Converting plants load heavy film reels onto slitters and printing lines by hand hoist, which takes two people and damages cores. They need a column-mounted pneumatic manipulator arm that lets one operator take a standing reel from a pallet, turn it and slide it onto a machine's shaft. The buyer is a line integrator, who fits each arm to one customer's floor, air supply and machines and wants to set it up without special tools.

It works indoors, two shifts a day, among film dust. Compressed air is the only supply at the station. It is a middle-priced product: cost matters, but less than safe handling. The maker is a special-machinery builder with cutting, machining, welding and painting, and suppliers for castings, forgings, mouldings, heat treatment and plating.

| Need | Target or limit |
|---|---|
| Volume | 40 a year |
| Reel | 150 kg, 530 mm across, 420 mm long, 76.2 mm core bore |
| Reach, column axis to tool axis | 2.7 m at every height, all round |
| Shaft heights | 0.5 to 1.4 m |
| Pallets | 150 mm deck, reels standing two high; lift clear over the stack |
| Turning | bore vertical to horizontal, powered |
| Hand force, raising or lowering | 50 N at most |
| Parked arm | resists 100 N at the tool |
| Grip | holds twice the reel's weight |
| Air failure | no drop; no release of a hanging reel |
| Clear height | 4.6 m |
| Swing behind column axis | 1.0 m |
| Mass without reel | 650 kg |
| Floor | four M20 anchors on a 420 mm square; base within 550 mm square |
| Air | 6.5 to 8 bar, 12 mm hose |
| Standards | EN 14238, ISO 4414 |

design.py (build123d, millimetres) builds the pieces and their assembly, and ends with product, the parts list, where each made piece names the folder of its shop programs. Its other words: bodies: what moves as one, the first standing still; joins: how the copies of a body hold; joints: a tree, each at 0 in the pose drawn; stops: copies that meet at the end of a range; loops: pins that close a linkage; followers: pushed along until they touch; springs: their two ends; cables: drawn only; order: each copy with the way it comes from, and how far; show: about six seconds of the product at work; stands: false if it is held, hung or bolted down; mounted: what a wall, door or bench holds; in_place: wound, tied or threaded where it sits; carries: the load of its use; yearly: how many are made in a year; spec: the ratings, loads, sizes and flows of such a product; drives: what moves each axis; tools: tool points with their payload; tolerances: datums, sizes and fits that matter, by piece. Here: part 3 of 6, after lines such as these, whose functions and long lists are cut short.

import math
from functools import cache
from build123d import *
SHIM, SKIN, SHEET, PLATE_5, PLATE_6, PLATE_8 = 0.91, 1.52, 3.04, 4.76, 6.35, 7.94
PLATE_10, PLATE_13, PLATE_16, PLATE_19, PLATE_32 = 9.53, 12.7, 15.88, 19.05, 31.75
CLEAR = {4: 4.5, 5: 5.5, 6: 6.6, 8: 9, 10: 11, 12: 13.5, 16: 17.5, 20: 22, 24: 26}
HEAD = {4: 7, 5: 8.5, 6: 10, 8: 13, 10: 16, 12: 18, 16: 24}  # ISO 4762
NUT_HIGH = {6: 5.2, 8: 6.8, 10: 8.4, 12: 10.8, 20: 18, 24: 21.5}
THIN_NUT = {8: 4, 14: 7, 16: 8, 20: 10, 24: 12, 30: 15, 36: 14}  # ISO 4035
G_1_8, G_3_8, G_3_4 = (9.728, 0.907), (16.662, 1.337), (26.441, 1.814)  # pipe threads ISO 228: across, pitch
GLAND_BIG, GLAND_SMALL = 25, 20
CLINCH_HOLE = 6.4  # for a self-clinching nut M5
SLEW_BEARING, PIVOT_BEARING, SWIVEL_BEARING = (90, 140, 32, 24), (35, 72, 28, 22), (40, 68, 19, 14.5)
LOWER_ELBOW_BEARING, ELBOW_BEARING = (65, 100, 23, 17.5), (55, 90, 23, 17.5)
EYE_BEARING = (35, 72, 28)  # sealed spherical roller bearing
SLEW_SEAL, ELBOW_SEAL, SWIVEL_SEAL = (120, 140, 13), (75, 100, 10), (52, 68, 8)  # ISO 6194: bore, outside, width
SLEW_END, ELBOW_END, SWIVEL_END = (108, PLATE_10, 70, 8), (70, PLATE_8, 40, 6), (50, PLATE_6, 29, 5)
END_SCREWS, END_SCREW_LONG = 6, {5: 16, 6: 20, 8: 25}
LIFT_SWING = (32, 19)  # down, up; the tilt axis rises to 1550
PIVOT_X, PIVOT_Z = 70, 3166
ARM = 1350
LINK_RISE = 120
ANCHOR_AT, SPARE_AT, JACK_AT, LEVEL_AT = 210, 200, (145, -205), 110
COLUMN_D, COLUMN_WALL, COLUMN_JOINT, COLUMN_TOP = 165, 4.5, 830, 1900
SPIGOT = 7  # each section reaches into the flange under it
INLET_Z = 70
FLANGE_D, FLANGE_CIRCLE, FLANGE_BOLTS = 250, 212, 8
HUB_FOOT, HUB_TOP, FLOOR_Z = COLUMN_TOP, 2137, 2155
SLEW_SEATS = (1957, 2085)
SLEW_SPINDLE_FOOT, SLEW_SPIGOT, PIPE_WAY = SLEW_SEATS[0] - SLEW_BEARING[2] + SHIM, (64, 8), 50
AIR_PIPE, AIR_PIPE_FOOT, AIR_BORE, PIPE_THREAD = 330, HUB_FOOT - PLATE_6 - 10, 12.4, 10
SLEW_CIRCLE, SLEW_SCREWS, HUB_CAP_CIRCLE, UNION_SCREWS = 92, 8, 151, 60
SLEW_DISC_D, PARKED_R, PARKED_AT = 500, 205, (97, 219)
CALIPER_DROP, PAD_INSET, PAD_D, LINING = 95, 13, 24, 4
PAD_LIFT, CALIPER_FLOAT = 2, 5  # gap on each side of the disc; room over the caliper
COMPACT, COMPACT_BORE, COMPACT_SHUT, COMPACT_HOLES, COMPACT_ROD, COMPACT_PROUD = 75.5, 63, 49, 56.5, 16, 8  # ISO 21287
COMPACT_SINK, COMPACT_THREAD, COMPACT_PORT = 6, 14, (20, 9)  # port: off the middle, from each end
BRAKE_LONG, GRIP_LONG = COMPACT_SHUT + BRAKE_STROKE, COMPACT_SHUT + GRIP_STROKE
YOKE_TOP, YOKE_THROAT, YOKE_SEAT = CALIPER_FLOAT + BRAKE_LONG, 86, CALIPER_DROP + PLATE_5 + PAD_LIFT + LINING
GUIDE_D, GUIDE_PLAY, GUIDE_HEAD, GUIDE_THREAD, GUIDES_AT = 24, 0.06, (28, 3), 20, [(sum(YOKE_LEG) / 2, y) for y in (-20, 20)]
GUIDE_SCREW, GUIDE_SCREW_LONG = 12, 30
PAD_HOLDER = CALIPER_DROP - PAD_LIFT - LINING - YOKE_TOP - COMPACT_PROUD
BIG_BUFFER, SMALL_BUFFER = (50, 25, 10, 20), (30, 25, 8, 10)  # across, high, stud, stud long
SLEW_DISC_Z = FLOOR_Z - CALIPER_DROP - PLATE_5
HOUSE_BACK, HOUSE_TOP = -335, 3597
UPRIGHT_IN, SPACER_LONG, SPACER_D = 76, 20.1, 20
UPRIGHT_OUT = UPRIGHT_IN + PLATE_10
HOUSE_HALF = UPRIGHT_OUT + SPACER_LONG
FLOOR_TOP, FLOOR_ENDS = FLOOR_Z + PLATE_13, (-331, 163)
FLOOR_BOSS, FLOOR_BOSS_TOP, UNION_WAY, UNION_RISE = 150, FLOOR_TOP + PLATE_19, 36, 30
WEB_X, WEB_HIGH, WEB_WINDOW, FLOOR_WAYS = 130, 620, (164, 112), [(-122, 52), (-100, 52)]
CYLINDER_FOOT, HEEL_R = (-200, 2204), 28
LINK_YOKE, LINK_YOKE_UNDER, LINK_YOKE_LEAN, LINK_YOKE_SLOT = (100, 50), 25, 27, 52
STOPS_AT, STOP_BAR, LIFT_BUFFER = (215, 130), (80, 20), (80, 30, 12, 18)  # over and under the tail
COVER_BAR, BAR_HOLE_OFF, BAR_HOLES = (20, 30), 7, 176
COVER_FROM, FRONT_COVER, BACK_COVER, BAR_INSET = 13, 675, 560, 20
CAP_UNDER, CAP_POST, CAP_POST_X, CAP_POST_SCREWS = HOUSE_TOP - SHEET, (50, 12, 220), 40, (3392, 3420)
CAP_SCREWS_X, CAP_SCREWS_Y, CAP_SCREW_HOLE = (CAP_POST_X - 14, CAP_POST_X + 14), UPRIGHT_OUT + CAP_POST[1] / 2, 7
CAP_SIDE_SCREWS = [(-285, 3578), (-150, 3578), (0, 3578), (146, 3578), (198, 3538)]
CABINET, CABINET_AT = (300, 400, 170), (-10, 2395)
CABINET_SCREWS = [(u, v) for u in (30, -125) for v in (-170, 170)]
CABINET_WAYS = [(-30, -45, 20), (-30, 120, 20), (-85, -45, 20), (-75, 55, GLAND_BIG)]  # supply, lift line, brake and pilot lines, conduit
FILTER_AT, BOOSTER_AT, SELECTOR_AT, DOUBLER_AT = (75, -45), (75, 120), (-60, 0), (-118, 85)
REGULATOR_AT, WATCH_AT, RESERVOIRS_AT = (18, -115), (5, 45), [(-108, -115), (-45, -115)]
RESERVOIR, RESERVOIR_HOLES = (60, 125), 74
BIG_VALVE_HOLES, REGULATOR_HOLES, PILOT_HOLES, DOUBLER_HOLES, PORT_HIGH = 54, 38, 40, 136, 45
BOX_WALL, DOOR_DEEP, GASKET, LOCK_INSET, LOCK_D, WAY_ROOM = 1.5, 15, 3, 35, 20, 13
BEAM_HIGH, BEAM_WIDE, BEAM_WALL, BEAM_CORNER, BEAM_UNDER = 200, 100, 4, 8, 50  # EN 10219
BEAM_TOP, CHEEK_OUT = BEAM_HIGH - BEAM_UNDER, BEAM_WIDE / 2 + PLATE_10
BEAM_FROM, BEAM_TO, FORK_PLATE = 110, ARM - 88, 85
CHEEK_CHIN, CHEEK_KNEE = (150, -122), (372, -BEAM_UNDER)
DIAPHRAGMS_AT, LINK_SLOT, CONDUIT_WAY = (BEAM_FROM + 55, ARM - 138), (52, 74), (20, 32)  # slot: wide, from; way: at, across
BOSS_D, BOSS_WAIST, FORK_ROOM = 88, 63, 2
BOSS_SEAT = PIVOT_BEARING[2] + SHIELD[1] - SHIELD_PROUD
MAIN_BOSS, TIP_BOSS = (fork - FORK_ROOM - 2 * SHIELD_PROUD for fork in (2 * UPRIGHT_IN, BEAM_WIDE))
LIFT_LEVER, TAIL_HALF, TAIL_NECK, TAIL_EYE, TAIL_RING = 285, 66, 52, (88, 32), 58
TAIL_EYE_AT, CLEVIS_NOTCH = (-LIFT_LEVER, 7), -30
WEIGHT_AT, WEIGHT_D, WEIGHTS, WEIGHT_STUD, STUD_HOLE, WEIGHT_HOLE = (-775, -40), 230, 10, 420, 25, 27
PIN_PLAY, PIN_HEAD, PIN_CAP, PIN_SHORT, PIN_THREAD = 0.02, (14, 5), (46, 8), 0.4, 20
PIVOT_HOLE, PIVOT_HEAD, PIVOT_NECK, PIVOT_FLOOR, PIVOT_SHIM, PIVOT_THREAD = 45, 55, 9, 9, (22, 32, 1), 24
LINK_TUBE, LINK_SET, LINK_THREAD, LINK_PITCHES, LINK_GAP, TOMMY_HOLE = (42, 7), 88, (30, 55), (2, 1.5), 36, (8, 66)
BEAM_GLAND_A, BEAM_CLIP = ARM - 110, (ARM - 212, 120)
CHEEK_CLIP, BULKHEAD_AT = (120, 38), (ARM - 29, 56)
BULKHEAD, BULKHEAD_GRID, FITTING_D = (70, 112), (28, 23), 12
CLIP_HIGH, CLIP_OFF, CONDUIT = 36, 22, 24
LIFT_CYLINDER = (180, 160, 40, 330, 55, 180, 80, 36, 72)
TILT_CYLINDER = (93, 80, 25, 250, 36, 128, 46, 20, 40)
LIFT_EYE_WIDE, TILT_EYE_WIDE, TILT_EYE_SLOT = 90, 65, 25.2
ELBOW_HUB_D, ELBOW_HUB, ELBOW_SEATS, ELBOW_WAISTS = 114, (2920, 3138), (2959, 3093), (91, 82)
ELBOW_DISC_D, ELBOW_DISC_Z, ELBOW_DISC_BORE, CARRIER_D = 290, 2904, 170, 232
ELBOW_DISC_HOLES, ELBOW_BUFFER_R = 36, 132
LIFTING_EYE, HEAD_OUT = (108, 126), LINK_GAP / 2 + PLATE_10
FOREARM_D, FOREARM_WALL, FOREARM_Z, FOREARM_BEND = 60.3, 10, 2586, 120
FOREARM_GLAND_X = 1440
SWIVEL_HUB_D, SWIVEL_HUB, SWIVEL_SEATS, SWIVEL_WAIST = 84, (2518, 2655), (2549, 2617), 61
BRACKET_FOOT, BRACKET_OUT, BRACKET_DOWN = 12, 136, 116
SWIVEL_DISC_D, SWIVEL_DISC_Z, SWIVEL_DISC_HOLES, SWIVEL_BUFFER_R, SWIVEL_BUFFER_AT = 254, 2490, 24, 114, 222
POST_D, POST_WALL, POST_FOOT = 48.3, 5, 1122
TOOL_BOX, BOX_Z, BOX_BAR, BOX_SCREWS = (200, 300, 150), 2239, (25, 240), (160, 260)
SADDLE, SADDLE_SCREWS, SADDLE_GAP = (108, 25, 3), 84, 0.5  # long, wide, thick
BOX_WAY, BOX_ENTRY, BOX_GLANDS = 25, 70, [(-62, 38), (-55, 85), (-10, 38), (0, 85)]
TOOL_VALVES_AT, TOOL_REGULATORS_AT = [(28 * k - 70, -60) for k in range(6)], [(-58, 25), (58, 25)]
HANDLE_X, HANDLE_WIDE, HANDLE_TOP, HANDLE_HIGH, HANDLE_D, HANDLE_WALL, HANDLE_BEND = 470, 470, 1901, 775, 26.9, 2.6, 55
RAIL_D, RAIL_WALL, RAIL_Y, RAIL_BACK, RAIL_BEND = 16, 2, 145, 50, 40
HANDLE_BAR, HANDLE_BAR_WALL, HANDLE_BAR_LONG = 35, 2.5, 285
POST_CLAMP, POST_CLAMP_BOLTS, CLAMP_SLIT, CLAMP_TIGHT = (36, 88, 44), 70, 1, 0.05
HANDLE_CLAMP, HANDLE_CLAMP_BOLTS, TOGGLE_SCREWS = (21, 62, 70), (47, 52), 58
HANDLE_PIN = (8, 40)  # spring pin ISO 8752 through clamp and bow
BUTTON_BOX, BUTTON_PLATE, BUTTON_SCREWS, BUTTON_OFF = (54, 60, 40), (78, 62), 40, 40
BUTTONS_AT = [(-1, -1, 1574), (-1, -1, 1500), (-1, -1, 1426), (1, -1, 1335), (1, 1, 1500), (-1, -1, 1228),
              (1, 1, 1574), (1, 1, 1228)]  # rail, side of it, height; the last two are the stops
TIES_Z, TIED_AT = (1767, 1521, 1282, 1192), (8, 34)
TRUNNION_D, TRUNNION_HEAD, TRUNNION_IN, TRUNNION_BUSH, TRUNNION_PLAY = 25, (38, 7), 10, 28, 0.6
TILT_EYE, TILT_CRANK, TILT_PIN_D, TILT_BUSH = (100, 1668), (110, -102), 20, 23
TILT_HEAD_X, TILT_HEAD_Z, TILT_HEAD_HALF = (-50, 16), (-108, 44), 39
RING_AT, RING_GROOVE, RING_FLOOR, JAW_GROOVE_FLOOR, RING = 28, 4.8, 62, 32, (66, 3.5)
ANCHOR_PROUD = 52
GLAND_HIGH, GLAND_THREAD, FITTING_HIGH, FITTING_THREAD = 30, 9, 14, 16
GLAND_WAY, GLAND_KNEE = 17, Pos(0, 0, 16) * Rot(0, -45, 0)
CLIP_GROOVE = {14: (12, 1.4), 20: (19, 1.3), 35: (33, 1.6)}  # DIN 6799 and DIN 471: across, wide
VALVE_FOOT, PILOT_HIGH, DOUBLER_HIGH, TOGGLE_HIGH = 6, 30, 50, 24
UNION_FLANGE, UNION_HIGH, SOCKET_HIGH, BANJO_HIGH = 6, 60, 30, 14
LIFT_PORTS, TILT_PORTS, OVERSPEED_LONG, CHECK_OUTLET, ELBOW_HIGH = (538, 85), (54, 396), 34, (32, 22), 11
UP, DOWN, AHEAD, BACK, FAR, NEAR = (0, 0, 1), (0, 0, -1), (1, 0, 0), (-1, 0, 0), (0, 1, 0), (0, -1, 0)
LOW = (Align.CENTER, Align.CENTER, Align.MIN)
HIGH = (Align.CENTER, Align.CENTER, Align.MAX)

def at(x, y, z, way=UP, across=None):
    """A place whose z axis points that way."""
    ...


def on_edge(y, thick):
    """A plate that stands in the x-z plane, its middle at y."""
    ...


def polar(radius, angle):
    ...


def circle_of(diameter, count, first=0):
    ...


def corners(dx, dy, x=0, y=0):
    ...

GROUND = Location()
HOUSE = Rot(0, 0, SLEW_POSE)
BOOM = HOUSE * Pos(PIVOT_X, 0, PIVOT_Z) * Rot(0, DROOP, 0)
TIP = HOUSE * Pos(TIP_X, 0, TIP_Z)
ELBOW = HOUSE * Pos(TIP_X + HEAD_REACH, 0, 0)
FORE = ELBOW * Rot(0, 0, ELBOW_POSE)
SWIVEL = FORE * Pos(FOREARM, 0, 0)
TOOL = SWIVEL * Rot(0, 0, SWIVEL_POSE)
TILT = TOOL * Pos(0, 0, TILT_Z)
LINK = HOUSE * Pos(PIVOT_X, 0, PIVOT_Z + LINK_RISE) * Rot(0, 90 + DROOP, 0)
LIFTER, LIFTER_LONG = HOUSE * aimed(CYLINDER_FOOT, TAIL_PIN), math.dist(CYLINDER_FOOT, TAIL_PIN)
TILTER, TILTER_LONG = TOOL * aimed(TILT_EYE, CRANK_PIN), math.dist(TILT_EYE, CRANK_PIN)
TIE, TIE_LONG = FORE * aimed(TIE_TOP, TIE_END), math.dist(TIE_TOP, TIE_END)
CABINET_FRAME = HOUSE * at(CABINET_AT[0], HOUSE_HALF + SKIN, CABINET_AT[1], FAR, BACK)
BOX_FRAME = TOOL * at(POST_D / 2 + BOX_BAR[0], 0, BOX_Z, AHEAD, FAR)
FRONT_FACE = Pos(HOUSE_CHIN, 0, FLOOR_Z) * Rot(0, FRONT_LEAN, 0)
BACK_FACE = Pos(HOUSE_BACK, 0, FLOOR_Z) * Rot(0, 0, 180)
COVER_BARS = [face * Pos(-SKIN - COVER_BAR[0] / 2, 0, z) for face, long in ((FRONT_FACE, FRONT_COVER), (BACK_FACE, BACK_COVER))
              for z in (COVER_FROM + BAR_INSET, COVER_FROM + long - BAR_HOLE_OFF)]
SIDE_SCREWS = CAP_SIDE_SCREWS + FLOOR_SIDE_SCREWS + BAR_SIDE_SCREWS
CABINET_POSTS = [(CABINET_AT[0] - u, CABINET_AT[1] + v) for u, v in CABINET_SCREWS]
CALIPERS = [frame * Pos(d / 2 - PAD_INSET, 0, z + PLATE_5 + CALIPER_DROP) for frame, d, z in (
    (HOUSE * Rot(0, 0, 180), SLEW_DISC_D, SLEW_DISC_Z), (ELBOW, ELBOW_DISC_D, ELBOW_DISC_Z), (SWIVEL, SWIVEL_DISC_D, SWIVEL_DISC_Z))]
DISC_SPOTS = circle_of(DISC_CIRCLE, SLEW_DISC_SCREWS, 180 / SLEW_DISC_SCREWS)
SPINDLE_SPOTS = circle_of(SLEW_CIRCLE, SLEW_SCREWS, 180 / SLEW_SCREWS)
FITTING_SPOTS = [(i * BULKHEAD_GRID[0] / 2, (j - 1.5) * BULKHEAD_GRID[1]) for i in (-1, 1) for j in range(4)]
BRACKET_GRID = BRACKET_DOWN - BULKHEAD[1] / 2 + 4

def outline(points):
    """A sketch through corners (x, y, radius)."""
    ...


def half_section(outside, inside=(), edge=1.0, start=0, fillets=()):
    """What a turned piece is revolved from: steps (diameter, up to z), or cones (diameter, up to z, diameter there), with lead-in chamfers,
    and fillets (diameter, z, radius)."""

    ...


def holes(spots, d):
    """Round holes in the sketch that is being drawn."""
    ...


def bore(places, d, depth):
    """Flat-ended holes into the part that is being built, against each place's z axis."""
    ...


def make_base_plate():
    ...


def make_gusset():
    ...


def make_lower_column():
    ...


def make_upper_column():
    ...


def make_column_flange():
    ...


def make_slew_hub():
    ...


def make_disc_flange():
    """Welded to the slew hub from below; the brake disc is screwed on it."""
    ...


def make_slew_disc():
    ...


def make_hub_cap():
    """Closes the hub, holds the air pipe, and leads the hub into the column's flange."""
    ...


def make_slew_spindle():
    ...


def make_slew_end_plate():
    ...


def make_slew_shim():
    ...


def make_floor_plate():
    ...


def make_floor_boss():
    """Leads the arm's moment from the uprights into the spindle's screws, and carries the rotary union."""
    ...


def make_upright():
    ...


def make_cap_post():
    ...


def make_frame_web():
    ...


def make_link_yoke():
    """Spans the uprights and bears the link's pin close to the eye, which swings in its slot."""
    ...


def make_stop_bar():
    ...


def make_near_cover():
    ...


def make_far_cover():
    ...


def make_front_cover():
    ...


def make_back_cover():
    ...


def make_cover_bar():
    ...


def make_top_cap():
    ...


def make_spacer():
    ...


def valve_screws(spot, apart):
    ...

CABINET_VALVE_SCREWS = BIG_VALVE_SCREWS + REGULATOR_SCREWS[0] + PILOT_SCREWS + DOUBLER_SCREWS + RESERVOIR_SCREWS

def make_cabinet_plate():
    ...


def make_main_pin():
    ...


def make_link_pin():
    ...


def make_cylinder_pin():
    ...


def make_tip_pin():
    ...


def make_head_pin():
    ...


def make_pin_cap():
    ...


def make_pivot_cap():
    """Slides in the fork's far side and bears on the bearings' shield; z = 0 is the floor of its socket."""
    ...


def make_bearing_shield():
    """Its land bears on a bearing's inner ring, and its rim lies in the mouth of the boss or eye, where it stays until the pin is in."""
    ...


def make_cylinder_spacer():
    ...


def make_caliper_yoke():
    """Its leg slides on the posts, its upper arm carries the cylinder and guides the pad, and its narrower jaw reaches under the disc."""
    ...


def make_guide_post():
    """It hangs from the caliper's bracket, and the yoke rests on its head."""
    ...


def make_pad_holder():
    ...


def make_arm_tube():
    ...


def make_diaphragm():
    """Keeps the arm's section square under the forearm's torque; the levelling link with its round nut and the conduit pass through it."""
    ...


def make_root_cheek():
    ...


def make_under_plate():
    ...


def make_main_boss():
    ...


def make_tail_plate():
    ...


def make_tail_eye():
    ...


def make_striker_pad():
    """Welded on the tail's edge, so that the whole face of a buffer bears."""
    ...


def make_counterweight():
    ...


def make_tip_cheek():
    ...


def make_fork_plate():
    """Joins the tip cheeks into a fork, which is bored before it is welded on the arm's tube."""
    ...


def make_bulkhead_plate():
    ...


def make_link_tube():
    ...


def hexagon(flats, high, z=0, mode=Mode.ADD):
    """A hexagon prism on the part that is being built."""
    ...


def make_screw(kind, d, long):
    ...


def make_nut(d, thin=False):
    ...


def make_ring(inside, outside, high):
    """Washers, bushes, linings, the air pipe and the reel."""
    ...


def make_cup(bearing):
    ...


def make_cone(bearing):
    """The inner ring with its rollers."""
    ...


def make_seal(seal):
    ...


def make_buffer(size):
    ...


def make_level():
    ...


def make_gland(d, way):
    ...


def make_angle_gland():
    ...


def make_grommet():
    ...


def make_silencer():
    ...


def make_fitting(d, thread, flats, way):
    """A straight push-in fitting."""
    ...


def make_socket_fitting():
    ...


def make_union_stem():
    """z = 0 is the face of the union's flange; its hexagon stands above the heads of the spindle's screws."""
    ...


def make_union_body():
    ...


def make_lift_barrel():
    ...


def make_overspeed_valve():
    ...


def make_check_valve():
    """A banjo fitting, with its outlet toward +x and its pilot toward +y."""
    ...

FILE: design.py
@cache
def make_port_elbow(piloted=False):
    """A swivel elbow for a compact cylinder's port, with its socket toward +x; or a check valve of that form, with its pilot on top."""
    with BuildPart() as part:
        revolve(half_section([(G_1_8[0], 0), (13, 28) if piloted else (10, 16)], edge=0.5, start=-6), Axis.Z)
        hexagon(13, 4)
        with Locations(at(0, 0, ELBOW_HIGH, AHEAD)):
            Cylinder(4.5, 17, align=LOW)
        bore([at(17, 0, ELBOW_HIGH, AHEAD), *([at(0, 0, 28)] if piloted else [])], 4.4, 8)
    return part.part


@cache
def make_tilt_barrel():
    side, _, rod, stroke, foot, closed, _, _, _ = TILT_CYLINDER
    top, cap = foot + closed + stroke, 36
    with BuildPart() as part:
        with BuildSketch(Plane.XZ):
            Circle(18)
            Rectangle(36, foot - 14, align=(Align.CENTER, Align.MIN))
            Circle(TILT_PIN_D / 2, mode=Mode.SUBTRACT)
        extrude(amount=TILT_EYE_WIDE / 2, both=True)
        Box(40, TILT_EYE_SLOT, 2 * (foot - 14), mode=Mode.SUBTRACT)
        for z, high in ((foot - 14, 13), (foot, cap), (top - cap, cap)):
            with BuildSketch(Plane.XY.offset(z)):
                RectangleRounded(side, side, 11)
            extrude(amount=high)
        with BuildSketch(Plane.XY.offset(foot - 1)):
            RectangleRounded(side - 20, side - 20, 5)
            Circle(side / 2 - 3)
            with GridLocations(72, 72, 2, 2):
                Circle(8.5)
        extrude(amount=closed + stroke)
        with Locations((0, 0, top)):
            Cylinder(22.5, 35, align=LOW)
        bore([at(0, 0, top + 35)], rod + 0.1, closed + stroke + 10)
        bore([at(-side / 2, 0, z, BACK) for z in TILT_PORTS], G_3_8[0], 12)
    return part.part


@cache
def make_flow_valve():
    """A banjo fitting, with its socket toward +x."""
    with BuildPart() as part:
        revolve(half_section([(G_3_8[0], 0), (21, 24), (12, 30)], edge=0.8, start=-9), Axis.Z)
        with Locations(at(0, 0, BANJO_HIGH, AHEAD)):
            Cylinder(6.5, 26, align=LOW)
        bore([at(26, 0, BANJO_HIGH, AHEAD)], 6.4, 14)
    return part.part


@cache
def make_piston_rod(cylinder):
    """z = 0 is the shoulder under its thread."""
    _, _, rod, stroke, _, _, proud, thread, threaded = cylinder
    with BuildPart() as part:
        revolve(half_section([(rod, 0), (thread, threaded)], edge=0.5, start=-stroke - proud - 60), Axis.Z)
    return part.part


@cache
def make_clevis(thread, pin, side):
    """The pin lies along y, the rod toward +z."""
    with BuildPart() as part:
        with BuildSketch(Plane.XZ):
            add(outline([(-side / 2, -1.2 * thread, 0.4 * side), (side / 2, -1.2 * thread, 0.4 * side), (side / 2, 2.6 * thread, 0), (-side / 2, 2.6 * thread, 0)]))
            Circle(pin / 2, mode=Mode.SUBTRACT)
        extrude(amount=side / 2, both=True)
        with Locations((0, 0, 2.6 * thread)):
            Cylinder(0.43 * side, 1.4 * thread, align=LOW)
        Box(side, pin, 4 * thread, mode=Mode.SUBTRACT)
        bore([at(0, 0, 4 * thread)], thread, 2 * thread)
    return part.part


@cache
def make_clevis_pin(d, grip):
    across, wide = CLIP_GROOVE[d]
    with BuildPart() as part:
        revolve(half_section([(d + 6, 0), (d - 0.04, grip + 0.1), (across, grip + 0.1 + wide), (d - 0.04, grip + 4.5)], edge=0.5, start=-4), Axis.Z)
    return part.part


@cache
def make_circlip(d):
    """DIN 471, as it sits in the groove of a clevis pin."""
    (inside, wide), outside = CLIP_GROOVE[d], 1.14 * d + 2
    with BuildPart() as part:
        with BuildSketch():
            Circle(outside / 2)
            with Locations((d / 2 + 2, 0)):
                RectangleRounded(5.5, 11, 2)
            Circle(inside / 2, mode=Mode.SUBTRACT)
            Rectangle(outside, 2, align=(Align.MIN, Align.CENTER), mode=Mode.SUBTRACT)
        extrude(amount=wide - 0.1)
    return part.part


@cache
def make_e_clip():
    with BuildPart() as part:
        with BuildSketch():
            Circle(23 / 2)
            Circle(12 / 2, mode=Mode.SUBTRACT)
            Rectangle(23, 10.4, align=(Align.MIN, Align.CENTER), mode=Mode.SUBTRACT)
        extrude(amount=1.3)
    return part.part


def compact_ports(long):
    return [(COMPACT_PORT[0], z) for z in (-COMPACT_PORT[1], COMPACT_PORT[1] - long)]


@cache
def make_compact_body(long):
    """ISO 21287; z = 0 is its rear face, the rod comes out at -z, and the ports face +x."""
    spots = [at(x, y, 0) for x, y in corners(COMPACT_HOLES, COMPACT_HOLES)]
    with BuildPart() as part:
        with BuildSketch():
            RectangleRounded(COMPACT, COMPACT, 8)
            with PolarLocations(COMPACT / 2, 3, start_angle=90, angular_range=270), GridLocations(0, 16, 1, 2):
                Rectangle(8, 5, mode=Mode.SUBTRACT)
        extrude(amount=-long)
        bore([at(0, 0, -long, DOWN)], COMPACT_ROD + 0.1, long - 8)
        bore(spots, CLEAR[6], long)
        bore(spots, HEAD[6] + 1, COMPACT_SINK)
        bore([at(COMPACT / 2, y, z, AHEAD) for y, z in compact_ports(long)], G_1_8[0], 6.5)
    return part.part


@cache
def make_compact_rod(long):
    with BuildPart() as part:
        revolve(half_section([(COMPACT_ROD, long - 4)], edge=0.5), Axis.Z)
        bore([at(0, 0, 0, DOWN)], 10, 17)
    return part.part


@cache
def make_eye_outer_ring():
    _, outside, wide = EYE_BEARING
    with BuildPart() as part:
        revolve(half_section([(outside, wide / 2)], start=-wide / 2), Axis.Z)
        Sphere(outside / 2 - 4, mode=Mode.SUBTRACT)
    return part.part


@cache
def make_eye_inner_ring():
    """The inner ring with its rollers and seals."""
    d, outside, wide = EYE_BEARING
    with BuildPart() as part:
        Sphere(outside / 2 - 4.05)
        Box(outside, outside, wide, mode=Mode.INTERSECT)
        Cylinder(d / 2, wide, mode=Mode.SUBTRACT)
    return part.part


@cache
def make_conduit_clip():
    with BuildPart() as part:
        with BuildSketch(Plane.YZ.offset(CLIP_OFF)):
            with Locations((0, CLIP_HIGH)):
                Circle(CONDUIT / 2 + 5)
            Trapezoid(34, CLIP_HIGH, 78, align=(Align.CENTER, Align.MIN))
            holes([(0, CLIP_HIGH)], CONDUIT + 1)
        extrude(amount=11, both=True)
        with BuildSketch():
            with Locations((5, 0)):
                RectangleRounded(30, 20, 5)
            Circle(CLEAR[4] / 2, mode=Mode.SUBTRACT)
        extrude(amount=5)
    return part.part


@cache
def make_pipe_saddle():
    (long, wide, thick), foot = SADDLE, POST_D / 2 - SADDLE_GAP
    with BuildPart() as part:
        with BuildSketch():
            with Locations((foot, 0)):
                Rectangle(thick, long, align=(Align.MAX, Align.CENTER))
            for radius, mode in ((POST_D / 2 + thick, Mode.ADD), ((POST_D - CLAMP_TIGHT) / 2, Mode.SUBTRACT)):
                Circle(radius, mode=mode)
                Rectangle(POST_D, 2 * radius, align=(Align.MIN, Align.CENTER), mode=mode)
            split(bisect_by=Plane.YZ.offset(foot), keep=Keep.BOTTOM)
        extrude(amount=wide / 2, both=True)
        bore([at(foot, y * SADDLE_SCREWS / 2, 0, AHEAD) for y in (-1, 1)], CLEAR[8], thick)
    return part.part


@cache
def make_hose_tie():
    with BuildPart() as part:
        for grown, mode in ((1.2, Mode.ADD), (0, Mode.SUBTRACT)):
            with BuildSketch():
                with BuildLine():
                    CenterArc((0, 0), POST_D / 2 + 0.02 + grown, 0, 360)
                    CenterArc(TIED_AT, 9.5 + grown, 0, 360)
                make_hull()
            extrude(amount=6, both=True, mode=mode)
    return part.part


@cache
def make_enclosure(size):
    """z = 0 is its back; it is bought plain and drilled to suit."""
    wide, high, deep = size[0], size[1], size[2] - DOOR_DEEP - GASKET
    with BuildPart() as part:
        with BuildSketch():
            RectangleRounded(wide, high, 3)
        extrude(amount=deep)
        with BuildSketch(Plane.XY.offset(BOX_WALL)):
            RectangleRounded(wide - 2 * BOX_WALL, high - 2 * BOX_WALL, 1.5)
        extrude(amount=deep, mode=Mode.SUBTRACT)
        mounts, ways = (CABINET_SCREWS, CABINET_WAYS) if size == CABINET else (corners(*BOX_SCREWS), [(0, BOX_ENTRY, BOX_WAY)])
        bore([at(u, v, BOX_WALL) for u, v in mounts], CLEAR[8], BOX_WALL)
        for u, v, d in ways:
            bore([at(u, v, BOX_WALL)], d + WAY_ROOM, BOX_WALL)
        if size == TOOL_BOX:
            bore([at(u, -high / 2, w, NEAR) for u, w in BOX_GLANDS], GLAND_BIG + 0.5, BOX_WALL)
    return part.part


@cache
def make_door_gasket(size):
    with BuildPart() as part:
        with BuildSketch(Plane.XY.offset(size[2] - DOOR_DEEP - GASKET)):
            RectangleRounded(size[0] - 1, size[1] - 1, 3)
            Rectangle(size[0] - 12, size[1] - 12, mode=Mode.SUBTRACT)
        extrude(amount=GASKET)
    return part.part


@cache
def make_door(size):
    wide, high, deep = size
    with BuildPart() as part:
        with BuildSketch(Plane.XY.offset(deep)):
            RectangleRounded(wide, high, 3)
        extrude(amount=-DOOR_DEEP)
        with BuildSketch(Plane.XY.offset(deep - BOX_WALL)):
            RectangleRounded(wide - 2 * BOX_WALL, high - 2 * BOX_WALL, 1.5)
        extrude(amount=-DOOR_DEEP, mode=Mode.SUBTRACT)
        bore([at(LOCK_INSET - wide / 2, 0, deep)], LOCK_D, BOX_WALL)
        with Locations((wide / 2, 0, deep - DOOR_DEEP - GASKET / 2)), GridLocations(0, 0.6 * high, 1, 2):
            Box(4, 40, 24, align=(Align.MIN, Align.CENTER, Align.CENTER))  # hinges
    return part.part


@cache
def make_door_lock():
    with BuildPart() as part:
        revolve(half_section([(LOCK_D, 0), (30, 5), (20, 12)], edge=0.8, start=-18), Axis.Z)
        with BuildSketch(Plane.XY.offset(12)):
            SlotOverall(36, 7)
        extrude(amount=14)
    return part.part


def valve_body(foot, block, apart, off):
    """A valve's block on a foot with two screw holes."""
    with BuildPart() as part:
        Box(*foot, VALVE_FOOT, align=LOW)
        Box(*block, align=LOW)
        bore([at(u, v, VALVE_FOOT) for u, v in valve_screws((0, off), apart)], CLEAR[4], VALVE_FOOT)
    return part.part


@cache
def make_line_valve(bowl):
    """The filter regulator with its bowl and gauge, or the volume booster with its dome."""
    with BuildPart() as part:
        add(valve_body((70, 60), (40, 60, 72), BIG_VALVE_HOLES, 18))
        with Locations(at(0, 30, PORT_HIGH, FAR)):
            Cylinder(*((19, 40) if bowl else (30, 24)), align=LOW)
        if bowl:
            with Locations(at(0, -30, PORT_HIGH, NEAR)):
                Cylinder(21, 85, align=LOW)
            with Locations((0, 0, 72)):
                Cylinder(19, 14, align=LOW)
        bore([at(side * 20, 0, PORT_HIGH, (side, 0, 0)) for side in (-1, 1)], 12.4, 12)
        bore([at(-20, v, 20, BACK) for v in (-22, -12, -2)], 4.4, 8)
    return part.part


@cache
def make_pressure_booster():
    with BuildPart() as part:
        add(valve_body((150, 40), (120, 40, DOUBLER_HIGH), DOUBLER_HOLES, 0))
        with Locations((0, 0, DOUBLER_HIGH)):
            Cylinder(17, 60, align=LOW)
        bore([at(side * 45, 0, DOUBLER_HIGH) for side in (-1, 1)], 6.4, 8)
    return part.part


@cache
def make_reservoir():
    d, high = RESERVOIR
    with BuildPart() as part:
        add(valve_body((RESERVOIR_HOLES + 12, 30), (30, 30, high / 2), RESERVOIR_HOLES, 0))
        revolve(half_section([(d, high - 12), (d, high, d / 2)], start=VALVE_FOOT), Axis.Z)
        bore([at(u, 0, high) for u in (-6, 6)], 6.4, 8)
    return part.part


@cache
def make_regulator():
    with BuildPart() as part:
        add(valve_body((50, 50), (26, 50, 50), REGULATOR_HOLES, 18))
        with Locations((0, 0, 50)):
            Cylinder(12, 45, align=LOW)
        bore([at(0, side * 25, 30, (0, side, 0)) for side in (-1, 1)], 4.4, 8)
    return part.part


@cache
def make_pilot_valve():
    with BuildPart() as part:
        add(valve_body((52, 24), (28, 24, PILOT_HIGH), PILOT_HOLES, 0))
        bore([at(u, v, PILOT_HIGH) for u, v in corners(14, 12)], 6.4, 8)
    return part.part


@cache
def make_toggle_valve():
    with BuildPart() as part:
        Box(TOGGLE_SCREWS + 14, 28, TOGGLE_HIGH, align=LOW)
        with Locations(Pos(0, 0, TOGGLE_HIGH - 2) * Rot(0, 15, 0)):
            Cone(3, 4.5, 26, align=LOW)
        bore([at(x * TOGGLE_SCREWS / 2, 0, TOGGLE_HIGH) for x in (-1, 1)], CLEAR[4], TOGGLE_HIGH)
        bore([at(0, -14, TOGGLE_HIGH / 2, NEAR)], 10.4, 8)
    return part.part


@cache
def make_button_box():
    wide, high, deep = BUTTON_BOX
    with BuildPart() as part:
        with BuildSketch():
            RectangleRounded(wide, high, 6)
        extrude(amount=deep)
        with Locations((0, 0, deep)):
            Cylinder(15, 4, align=LOW)
        bore([at(0, y * BUTTON_SCREWS / 2, 0, DOWN) for y in (-1, 1)], 4, 12)
        bore([at(0, y * high / 2, deep / 2, (0, y, 0)) for y in (-1, 1)], 16.4, 8)
    return part.part


@cache
def make_button(d, high):
    with BuildPart() as part:
        revolve(half_section([(16, high / 3), (d, high)], edge=high / 5), Axis.Z)
    return part.part


@cache
def make_plunger_valve():
    # Its plunger is pressed flush by the reel's side, and drawn as one with the body
    with BuildPart() as part:
        Cylinder(6, PLATE_6, align=HIGH)
        hexagon(14, 28)
        bore([at(0, y * 3, 28) for y in (-1, 1)], 4.4, 8)
    return part.part


@cache
def make_spring_pin():
    d, long = HANDLE_PIN
    with BuildPart() as part:
        revolve(half_section([(d + 0.06, long / 2)], [(d - 3, long / 2)], 0.5, -long / 2), Axis.Z)
        Box(d, 0.6, long, align=(Align.MIN, Align.CENTER, Align.CENTER), mode=Mode.SUBTRACT)
    return part.part


@cache
def make_tube_plug():
    inside = HANDLE_BAR - 2 * HANDLE_BAR_WALL
    with BuildPart() as part:
        for side, corner, z, high in ((HANDLE_BAR, 5, 0, 3), (inside - 4, 2, -12, 12), *((inside + 0.08, 2.6, z, 1) for z in (-4, -7, -10))):
            with BuildSketch(Plane.XY.offset(z)):
                RectangleRounded(side, side, corner)
            extrude(amount=high)
        Box(inside - 8, inside - 8, 12, align=HIGH, mode=Mode.SUBTRACT)
    return part.part


@cache
def make_clinch_nut():
    with BuildPart() as part:
        revolve(half_section([(CLINCH_HOLE, 0), (8.7, 2)], [(5, 2)], start=-0.9), Axis.Z)
    return part.part


@cache
def make_o_ring():
    with BuildPart() as part:
        Torus((RING[0] + RING[1]) / 2, RING[1] / 2)
    return part.part


# ---------------------------------------------------------------- where the copies sit
def cap_screw(d, long):
    return make_screw("ISO4762", d, long)


def pair(frame, y, x=0, z=0):
    """The near and the far place, each facing outward."""
    return [frame * at(x, -y, z, NEAR), frame * at(x, y, z, FAR)]


def seats_of(frame, seats):
    return [frame * at(0, 0, seats[0], DOWN), frame * at(0, 0, seats[1])]


def end_screws(name):
    place, (_, thick, circle, d) = SPINDLE_ENDS[name]
    return [place * Pos(x, y, thick) * cap_screw(d, END_SCREW_LONG[d]) for x, y in circle_of(circle, END_SCREWS)]


FLIP = Rot(180, 0, 0)
QUARTERS = [Rot(0, 0, 90 * k) for k in range(4)]
FLANGE_SPOTS = [(x, y, z) for z in (COLUMN_JOINT, COLUMN_TOP) for x, y in circle_of(FLANGE_CIRCLE, FLANGE_BOLTS)]

SMALL_BUFFERS = [*(Pos(*polar(PARKED_R, a), SLEW_DISC_Z) for a in PARKED_AT), TOOL * Pos(*polar(SWIVEL_BUFFER_R, SWIVEL_BUFFER_AT), SWIVEL_DISC_Z)]
ELBOW_BUFFER = FORE * Pos(-ELBOW_BUFFER_R, 0, ELBOW_DISC_Z)
STRIKERS = [at(-a, 0, side * TAIL_HALF, (0, 0, side)) for a, side in zip(STOPS_AT, (1, -1))]
LIFT_STOPS = [HOUSE * Pos(PIVOT_X, 0, PIVOT_Z) * Rot(0, swing, 0) * pad * at(0, 0, PLATE_10 + LIFT_BUFFER[1], DOWN)
              for pad, swing in zip(STRIKERS, (LIFT_SWING[0], -LIFT_SWING[1]))]
BOSS_SHIFT = Pos(0, -FORK_ROOM / 2, 0)
PIVOT_SEATS = pair(BOOM * BOSS_SHIFT, MAIN_BOSS / 2 - BOSS_SEAT) + pair(TIP * BOSS_SHIFT, TIP_BOSS / 2 - BOSS_SEAT)
EYES = [HOUSE * Pos(PIVOT_X, 0, PIVOT_Z + LINK_RISE), TIP * Pos(0, 0, LINK_RISE), BOOM * Pos(TAIL_EYE_AT[0], 0, TAIL_EYE_AT[1])]
SHIELDS = [place * Pos(0, 0, PIVOT_BEARING[2]) for place in PIVOT_SEATS] + [place for eye in EYES for place in pair(eye, EYE_BEARING[2] / 2)]
SPINDLE_ENDS = {"Slew": (HOUSE * at(0, 0, SLEW_SEATS[0] - SLEW_BEARING[2], DOWN), SLEW_END),
                "Elbow": (FORE * Pos(0, 0, ELBOW_SEATS[1] + ELBOW_BEARING[2]), ELBOW_END),
                "Swivel": (TOOL * Pos(0, 0, SWIVEL_SEATS[1] + SWIVEL_BEARING[2]), SWIVEL_END)}
PIN_ENDS = [pair(HOUSE, UPRIGHT_OUT, PIVOT_X, PIVOT_Z + LINK_RISE), pair(HOUSE, UPRIGHT_OUT, *CYLINDER_FOOT), pair(TIP, HEAD_OUT, 0, LINK_RISE)]
PIVOT_ENDS = [pair(HOUSE, UPRIGHT_OUT, PIVOT_X, PIVOT_Z), pair(BOOM, CHEEK_OUT, ARM)]
LINK_ENDS = [LINK, LINK * Pos(0, 0, ARM) * Rot(0, 180, 0)]
TIE_ENDS = [TIE, TIE * Pos(0, 0, TIE_LONG) * Rot(0, 180, 0)]
LIFT_END, TILT_END = LIFTER * Pos(0, 0, LIFTER_LONG) * Rot(0, 180, 0), TILTER * Pos(0, 0, TILTER_LONG) * Rot(0, 180, 0)
WEIGHT_ENDS = pair(BOOM, PLATE_16 / 2, *WEIGHT_AT)
ARM_BULKHEAD = BOOM * at(BULKHEAD_AT[0], -CHEEK_OUT - BULKHEAD[0] / 2, BULKHEAD_AT[1], BACK, NEAR)
BRACKET = FORE * Pos(FOREARM_GLAND_X, 0, FOREARM_Z + FOREARM_D / 2)
FITTINGS = [*(ARM_BULKHEAD * at(x, y, 0, DOWN) for x, y in FITTING_SPOTS), *(BRACKET * at(x, -BRACKET_OUT, z - BRACKET_GRID, NEAR) for x, z in FITTING_SPOTS)]
CLIPS = [BOOM * at(BEAM_CLIP[0], -BEAM_WIDE / 2, BEAM_CLIP[1], NEAR), BOOM * at(ARM + CHEEK_CLIP[0], -CHEEK_OUT, CHEEK_CLIP[1], NEAR)]
CABINET_PLATE, BOX_PLATE = (frame * Pos(0, 0, BOX_WALL + PLATE_5) for frame in (CABINET_FRAME, BOX_FRAME))
ARM_GLAND = BOOM * at(BEAM_GLAND_A, 0, -BEAM_UNDER, DOWN) * Rot(0, 0, -20)
BIG_GLANDS = [CABINET_PLATE * at(*CABINET_WAYS[3][:2], -PLATE_5, DOWN), ELBOW * Pos(0, 0, ELBOW_HUB[1] + PLATE_5),
              FORE * at(FOREARM_GLAND_X, -FOREARM_D / 2, FOREARM_Z, NEAR), SWIVEL * Pos(0, 0, SWIVEL_HUB[1] + PLATE_5)]
BOX_MOUTHS = [BOX_FRAME * at(u, -TOOL_BOX[1] / 2, w, NEAR) for u, w in BOX_GLANDS]
LOWER_BAR_Z = HANDLE_TOP - HANDLE_BAR
HANDLE = TOOL * Pos(HANDLE_X, 0, HANDLE_TOP - HANDLE_HIGH / 2)
CLAMP_FACES = [TOOL * Pos(HANDLE_X, 0, HANDLE_TOP) * turn * at(CLAMP_SLIT + HANDLE_CLAMP[0], 0, 0, AHEAD) for turn in QUARTERS[::2]]
BUTTON_PLATES = [TOOL * at(HANDLE_X - RAIL_BACK - RAIL_D / 2 - SHEET / 2, rail * RAIL_Y, z, AHEAD, (0, side, 0)) for rail, side, z in BUTTONS_AT]
BUTTON_BOXES = [plate * Pos(BUTTON_OFF, 0, SHEET / 2) for plate in BUTTON_PLATES]
STRAP_TOP = HANDLE_TOP + HANDLE_BAR / 2 + PLATE_6
STRAP_UNDER = LOWER_BAR_Z - HANDLE_BAR / 2 - PLATE_6
GRIP_CYLINDER = TILT * at(TILT_HEAD_X[1] + GRIP_LONG, 0, 0, AHEAD, DOWN)
BRAKE_CYLINDERS = [place * Pos(0, 0, -CALIPER_FLOAT) for place in CALIPERS]
BRAKE_PORTS = [[body * at(COMPACT / 2, y, z, AHEAD, NEAR) for y, z in compact_ports(BRAKE_LONG)] for body in BRAKE_CYLINDERS]
GRIP_PORTS = [GRIP_CYLINDER * at(COMPACT / 2, y, z, AHEAD, FAR) for y, z in compact_ports(GRIP_LONG)]
LIFT_VALVES = [LIFTER * at(LIFT_CYLINDER[0] / 2, 0, z, AHEAD, way) for z, way in zip(LIFT_PORTS, (DOWN, UP))]
CHECK_VALVES = [place * Pos(0, 0, OVERSPEED_LONG) for place in LIFT_VALVES]
CHECK_OUTLETS = [place * at(CHECK_OUTLET[0], 0, CHECK_OUTLET[1], AHEAD) for place in CHECK_VALVES]
BAR_ENDS = [TOOL * at(CLAMP_SLIT + POST_CLAMP[0] + HANDLE_BAR_LONG, 0, LOWER_BAR_Z, AHEAD),
            TOOL * at(HANDLE_X - CLAMP_SLIT - HANDLE_CLAMP[0] - HANDLE_BAR_LONG, 0, HANDLE_TOP, BACK)]
YOKE_FRAME = HOUSE * Pos(PIVOT_X, 0, PIVOT_Z + LINK_RISE) * Rot(0, -90 - LINK_YOKE_LEAN, 0) * FLIP
CAP_POST_FACES = [HOUSE * at(CAP_POST_X, y * (UPRIGHT_OUT + CAP_POST[1]), z, (0, y, 0)) for y in (-1, 1) for z in CAP_POST_SCREWS]
END_COVER_SCREWS = [HOUSE * bar * at(COVER_BAR[0] / 2 + SKIN, y * BAR_HOLES / 2, -BAR_HOLE_OFF, AHEAD) for bar in COVER_BARS for y in (-1, 1)]
BOX_LEVELS = [TOOL * Pos(0, 0, BOX_Z + z * BOX_SCREWS[1] / 2) for z in (-1, 1)]
UNION = HOUSE * Pos(0, 0, FLOOR_BOSS_TOP + UNION_RISE)
TOOL_VALVES = [BOX_PLATE * Pos(*spot) * Rot(0, 0, 90) for spot in TOOL_VALVES_AT]
TRUNNIONS = pair(TILT, TILT_HEAD_HALF - TRUNNION_IN)
UNDER_SLOPE = math.degrees(math.atan2(CHEEK_KNEE[1] - CHEEK_CHIN[1], CHEEK_KNEE[0] - CHEEK_CHIN[0]))

if __name__ == "__main__":
    assembly = Compound(children=[
        GROUND * make_base_plate(),  # Base plate-1
        *[turn * Rot(0, 0, 45) * Pos(COLUMN_D / 2, 0, PLATE_19) * on_edge(0, PLATE_6) * make_gusset() for turn in QUARTERS],  # Gusset
        Pos(0, 0, PLATE_19) * make_lower_column(),  # Lower column-1
        Pos(0, 0, COLUMN_JOINT - SPIGOT) * make_upper_column(),  # Upper column-1
        *[Pos(0, 0, z) * make_column_flange() for z in (COLUMN_JOINT - PLATE_19, COLUMN_JOINT, COLUMN_TOP - PLATE_19)],  # Column flange
        *[Pos(x, y, z + PLATE_19) * cap_screw(12, 55) for x, y, z in FLANGE_SPOTS],  # Flange bolt
        *[at(x, y, z - PLATE_19, DOWN) * make_nut(12) for x, y, z in FLANGE_SPOTS],  # Flange nut
        *[turn * Pos(ANCHOR_AT, ANCHOR_AT, ANCHOR_PROUD) * make_screw("ROD", 20, ANCHOR_PROUD) for turn in QUARTERS],  # Floor anchor
        *[turn * Pos(ANCHOR_AT, ANCHOR_AT, PLATE_19) * make_ring(21, 37, 3) for turn in QUARTERS],  # Anchor washer
        *[turn * Pos(ANCHOR_AT, ANCHOR_AT, PLATE_19 + 3) * make_nut(20) for turn in QUARTERS],  # Anchor nut
        *[turn * Pos(*JACK_AT, 35) * make_screw("ISO4017", 16, 35) for turn in QUARTERS],  # Levelling screw
        *[turn * Pos(*JACK_AT, PLATE_19) * make_nut(16, True) for turn in QUARTERS],  # Levelling nut
        Pos(LEVEL_AT, 0, PLATE_19) * make_level(),  # Spirit level-1
        at(-COLUMN_D / 2, 0, INLET_Z, BACK) * make_gland(GLAND_SMALL, 12.4),  # Hose gland-1
        Pos(0, 0, HUB_FOOT) * make_slew_hub(),  # Slew hub-1
        Pos(0, 0, HUB_FOOT) * make_column_flange(),  # Hub flange-1
        Pos(0, 0, SLEW_DISC_Z - PLATE_8) * make_disc_flange(),  # Disc flange-1
        Pos(0, 0, SLEW_DISC_Z) * make_slew_disc(),  # Slew disc-1
        *[Pos(x, y, SLEW_DISC_Z + PLATE_5) * make_screw("ISO7380", 6, 12) for x, y in DISC_SPOTS],  # Disc screw, thread lock
        *[place * make_buffer(SMALL_BUFFER) for place in SMALL_BUFFERS],  # Stop buffer
        *[place * Pos(0, 0, PLATE_5) * make_nut(8, True) for place in SMALL_BUFFERS],  # Stop buffer nut
        *[place * make_cup(SLEW_BEARING) for place in seats_of(GROUND, SLEW_SEATS)],  # Slew bearing cup
        *[place * make_cone(SLEW_BEARING) for place in seats_of(GROUND, SLEW_SEATS)],  # Slew bearing cone
        Pos(0, 0, HUB_TOP - SLEW_SEAL[2]) * make_seal(SLEW_SEAL),  # Slew seal-1
        HOUSE * Pos(0, 0, SLEW_SPINDLE_FOOT) * make_slew_spindle(),  # Slew spindle-1
        SPINDLE_ENDS["Slew"][0] * Pos(0, 0, -SHIM) * make_slew_shim(),  # Slew shim-1
        SPINDLE_ENDS["Slew"][0] * make_slew_end_plate(),  # Slew end plate-1
        *end_screws("Slew"),  # Slew end screw, thread lock
        at(0, 0, HUB_FOOT, DOWN) * make_hub_cap(),  # Hub cap-1
        *[at(x, y, HUB_FOOT - PLATE_6, DOWN) * make_screw("ISO10642", 5, 16) for x, y in circle_of(HUB_CAP_CIRCLE, 4, 45)],  # Hub cap screw
        Pos(0, 0, AIR_PIPE_FOOT) * make_ring(AIR_BORE, G_3_8[0], AIR_PIPE),  # Air pipe-1
        at(0, 0, HUB_FOOT - PLATE_6, DOWN) * make_socket_fitting(),  # Inlet fitting-1
        UNION * make_union_stem(),  # Rotary union stem-1
        UNION * make_union_body(),  # Rotary union body-1
        *[UNION * Pos(x, y, -UNION_RISE) * make_ring(5.3, 10, UNION_RISE) for x, y in circle_of(UNION_SCREWS, 2)],  # Union spacer
        *[UNION * Pos(x, y, UNION_FLANGE) * cap_screw(5, 45) for x, y in circle_of(UNION_SCREWS, 2)],  # Union screw
        *[place * make_fitting(G_3_8[0], 9, 22, AIR_BORE) for place in (UNION * Pos(0, 0, UNION_HIGH), CHECK_OUTLETS[0])],  # Supply fitting

        HOUSE * Pos(0, 0, FLOOR_Z) * make_floor_plate(),  # Floor plate-1
        HOUSE * Pos(0, 0, FLOOR_TOP) * make_floor_boss(),  # Floor boss-1
        *[HOUSE * Pos(x, y, FLOOR_BOSS_TOP) * cap_screw(12, 50) for x, y in SPINDLE_SPOTS],  # Spindle screw
        *[HOUSE * on_edge(y * (UPRIGHT_IN + PLATE_10 / 2), PLATE_10) * make_upright() for y in (-1, 1)],  # Upright
        HOUSE * at(WEB_X, 0, FLOOR_TOP, AHEAD) * make_frame_web(),  # Frame web-1
        YOKE_FRAME * make_link_yoke(),  # Link yoke-1
        *[place * make_stop_bar() for place in LIFT_STOPS],  # Stop bar
        *[stop * FLIP * make_buffer(LIFT_BUFFER) for stop in LIFT_STOPS],  # Lift buffer
        HOUSE * on_edge(-HOUSE_HALF - SKIN / 2, SKIN) * make_near_cover(),  # Near cover-1
        HOUSE * on_edge(HOUSE_HALF + SKIN / 2, SKIN) * make_far_cover(),  # Far cover-1
        HOUSE * FRONT_FACE * at(-SKIN, 0, COVER_FROM, AHEAD) * make_front_cover(),  # Front cover-1
        HOUSE * BACK_FACE * at(-SKIN, 0, COVER_FROM, AHEAD) * make_back_cover(),  # Back cover-1
        *[HOUSE * bar * make_cover_bar() for bar in COVER_BARS],  # Cover bar
        *[HOUSE * Pos(CAP_POST_X, y * CAP_SCREWS_Y, CAP_UNDER) * make_cap_post() for y in (-1, 1)],  # Cap post
        *[place * make_screw("ISO7380", 8, 20) for place in CAP_POST_FACES],  # Cap post screw
        HOUSE * make_top_cap(),  # Top cap-1
        *[HOUSE * at(x, y * (HOUSE_HALF - SHEET), z, (0, -y, 0)) * make_clinch_nut() for y in (-1, 1) for x, z in CAP_SIDE_SCREWS],  # Clinch nut
        *[HOUSE * at(x, y * (HOUSE_HALF + SKIN), z, (0, y, 0)) * make_screw("ISO7380", 5, 10) for y in (-1, 1) for x, z in SIDE_SCREWS],  # Cover screw
        *[place * make_screw("ISO7380", 5, 10) for place in END_COVER_SCREWS],  # Cover screw
        *[HOUSE * Pos(x, y * CAP_SCREWS_Y, HOUSE_TOP) * make_screw("ISO7380", 6, 12) for x in CAP_SCREWS_X for y in (-1, 1)],  # Top cap screw
        *[HOUSE * at(x, UPRIGHT_OUT, z, FAR) * make_spacer() for x, z in CABINET_POSTS],  # Spacer
        CABINET_FRAME * make_enclosure(CABINET),  # Cabinet-1
        CABINET_FRAME * make_door_gasket(CABINET),  # Cabinet gasket-1
        CABINET_FRAME * make_door(CABINET),  # Cabinet door-1
        CABINET_FRAME * Pos(LOCK_INSET - CABINET[0] / 2, 0, CABINET[2]) * make_door_lock(),  # Cabinet lock-1
        CABINET_PLATE * Pos(0, 0, -PLATE_5) * make_cabinet_plate(),  # Cabinet plate-1
        *[CABINET_PLATE * Pos(u, v) * cap_screw(8, 40) for u, v in CABINET_SCREWS],  # Enclosure screw
        CABINET_PLATE * Pos(*FILTER_AT) * make_line_valve(True),  # Filter regulator-1
        CABINET_PLATE * Pos(*BOOSTER_AT) * make_line_valve(False),  # Volume booster-1
        CABINET_PLATE * Pos(*REGULATOR_AT) * make_regulator(),  # Balance regulator-1
        CABINET_PLATE * Pos(*WATCH_AT) * make_pilot_valve(),  # Watch valve-1
        *[CABINET_PLATE * Pos(*spot) * Rot(0, 0, 90) * make_reservoir() for spot in RESERVOIRS_AT],  # Air reservoir
        CABINET_PLATE * Pos(*SELECTOR_AT) * make_pilot_valve(),  # Selector valve-1
        CABINET_PLATE * Pos(*DOUBLER_AT) * Rot(0, 0, 90) * make_pressure_booster(),  # Pressure booster-1
        *[CABINET_PLATE * Pos(u, v, VALVE_FOOT) * cap_screw(4, 10) for u, v in CABINET_VALVE_SCREWS],  # Valve screw
        *[place * make_gland(GLAND_BIG, GLAND_WAY) for place in BIG_GLANDS + BOX_MOUTHS],  # Conduit gland
        ARM_GLAND * make_angle_gland(),  # Angle gland-1
        *[CABINET_PLATE * Pos(u, v) * make_grommet() for u, v, _ in CABINET_WAYS[:3]],  # Grommet

        *[place * make_compact_body(BRAKE_LONG) for place in BRAKE_CYLINDERS],  # Brake cylinder
        *[place * Pos(x, y, -COMPACT_SINK) * cap_screw(6, 65) for place in BRAKE_CYLINDERS for x, y in corners(COMPACT_HOLES, COMPACT_HOLES)],  # Brake cylinder screw
        *[place * Pos(0, 0, -YOKE_TOP - COMPACT_PROUD) * make_compact_rod(BRAKE_LONG) for place in CALIPERS],  # Brake piston
        *[place * Pos(0, 0, -YOKE_TOP - COMPACT_PROUD - PAD_HOLDER) * make_pad_holder() for place in CALIPERS],  # Pad holder
        *[place * Pos(0, 0, z) * make_ring(0, PAD_D - 0.4, LINING) for z in (PAD_LIFT - CALIPER_DROP, -YOKE_SEAT) for place in CALIPERS],  # Brake lining
        *[place * make_caliper_yoke() for place in CALIPERS],  # Caliper yoke
        *[place * Pos(x, y) * make_guide_post() for place in CALIPERS for x, y in GUIDES_AT],  # Guide post
        *[place * Pos(x, y, PLATE_13) * make_screw("ISO7380", GUIDE_SCREW, GUIDE_SCREW_LONG) for place in CALIPERS for x, y in GUIDES_AT],  # Caliper screw, thread lock
        *[place * make_port_elbow() for ports in (*BRAKE_PORTS, GRIP_PORTS[:1]) for place in ports],  # Port fitting

        PIVOT_ENDS[0][0] * FLIP * make_main_pin(),  # Main pin-1
        PIVOT_ENDS[1][0] * FLIP * make_tip_pin(),  # Tip pin-1
        *[far * Pos(0, 0, -PIVOT_SHIM[2]) * make_ring(*PIVOT_SHIM) for _, far in PIVOT_ENDS],  # Pivot shim
        *[far * make_pivot_cap() for _, far in PIVOT_ENDS],  # Pivot cap
        *[far * Pos(0, 0, PIVOT_FLOOR) * make_screw("ISO10642", 12, 30) for _, far in PIVOT_ENDS],  # Pivot screw, thread lock
        PIN_ENDS[0][0] * FLIP * make_link_pin(),  # Link pin-1
        PIN_ENDS[1][0] * FLIP * make_cylinder_pin(),  # Cylinder pin-1
        PIN_ENDS[2][0] * FLIP * make_head_pin(),  # Head pin-1
        *[far * make_pin_cap() for _, far in PIN_ENDS],  # Pin cap
        *[far * Pos(0, 0, PIN_CAP[1]) * make_screw("ISO10642", 10, 25) for _, far in PIN_ENDS],  # Pin screw, thread lock
        *[place * make_cup(PIVOT_BEARING) for place in PIVOT_SEATS],  # Pivot bearing cup
        *[place * make_cone(PIVOT_BEARING) for place in PIVOT_SEATS],  # Pivot bearing cone
        *[eye * at(0, 0, 0, FAR) * make_eye_outer_ring() for eye in EYES],  # Eye bearing outer ring
        *[eye * at(0, 0, 0, FAR) * make_eye_inner_ring() for eye in EYES],  # Eye bearing inner ring
        *[place * make_bearing_shield() for place in SHIELDS],  # Bearing shield
        *[place * FLIP * make_cylinder_spacer() for place in pair(HOUSE, UPRIGHT_IN - 0.1, *CYLINDER_FOOT)],  # Cylinder spacer
        LIFTER * make_lift_barrel(),  # Lift cylinder-1
        *[place * make_overspeed_valve() for place in LIFT_VALVES],  # Overspeed valve
        *[place * make_check_valve() for place in CHECK_VALVES],  # Check valve
        CHECK_OUTLETS[1] * make_silencer(),  # Silencer-1
        LIFT_END * at(0, 0, 4 * 36 + THIN_NUT[36], DOWN) * make_piston_rod(LIFT_CYLINDER),  # Lift piston rod-1
        LIFT_END * Pos(0, 0, 4 * 36) * make_nut(36, True),  # Lift rod nut-1
        LIFT_END * make_clevis(36, 35, 70),  # Lift clevis-1
        LIFT_END * at(0, -35, 0, FAR) * make_clevis_pin(35, 70),  # Lift clevis pin-1
        LIFT_END * at(0, 35.15, 0, FAR) * make_circlip(35),  # Lift circlip-1

        BOOM * make_arm_tube(),  # Arm tube-1
        *[BOOM * at(a, 0, 0, AHEAD) * make_diaphragm() for a in DIAPHRAGMS_AT],  # Diaphragm
        *[BOOM * on_edge(y * (BEAM_WIDE + PLATE_10) / 2, PLATE_10) * make_root_cheek() for y in (-1, 1)],  # Root cheek
        BOOM * Pos(CHEEK_CHIN[0], 0, CHEEK_CHIN[1]) * Rot(0, -UNDER_SLOPE, 0) * make_under_plate(),  # Under plate-1
        BOOM * BOSS_SHIFT * at(0, -MAIN_BOSS / 2, 0, FAR) * make_main_boss(),  # Main boss-1
        BOOM * on_edge(0, PLATE_16) * make_tail_plate(),  # Tail plate-1
        EYES[2] * at(0, -TAIL_EYE[1] / 2, 0, FAR) * make_tail_eye(),  # Tail eye-1
        *[BOOM * place * make_striker_pad() for place in STRIKERS],  # Striker pad
        *[end * Pos(0, 0, k * PLATE_16) * make_counterweight() for end in WEIGHT_ENDS for k in range(WEIGHTS)],  # Counterweight
        BOOM * at(WEIGHT_AT[0], WEIGHT_STUD / 2, WEIGHT_AT[1], FAR) * make_screw("ROD", 24, WEIGHT_STUD),  # Weight stud-1
        *[end * Pos(0, 0, WEIGHTS * PLATE_16) * make_ring(25, 44, 4) for end in WEIGHT_ENDS],  # Weight washer
        *[end * Pos(0, 0, WEIGHTS * PLATE_16 + 4) * make_nut(24) for end in WEIGHT_ENDS],  # Weight nut
        *[end * Pos(0, 0, WEIGHTS * PLATE_16 + 4 + NUT_HIGH[24]) * make_nut(24, True) for end in WEIGHT_ENDS],  # Weight lock nut
        *[BOOM * Pos(ARM, 0, 0) * on_edge(y * (BEAM_WIDE + PLATE_10) / 2, PLATE_10) * make_tip_cheek() for y in (-1, 1)],  # Tip cheek
        BOOM * at(BEAM_TO, 0, -BEAM_UNDER, AHEAD) * make_fork_plate(),  # Fork plate-1
        ARM_BULKHEAD * make_bulkhead_plate(),  # Bulkhead plate-1
        *[place * make_fitting(FITTING_D, FITTING_THREAD, 14, 4.4) for place in [*FITTINGS, *(HOUSE * Pos(x, y, FLOOR_TOP) for x, y in FLOOR_WAYS)]],  # Bulkhead fitting
        *[place * make_conduit_clip() for place in CLIPS],  # Conduit clip
        *[place * Pos(0, 0, 5) * make_screw("ISO7380", 4, 10) for place in CLIPS],  # Clip screw
        LINK * Pos(0, 0, LINK_SET) * make_link_tube(),  # Link tube-1
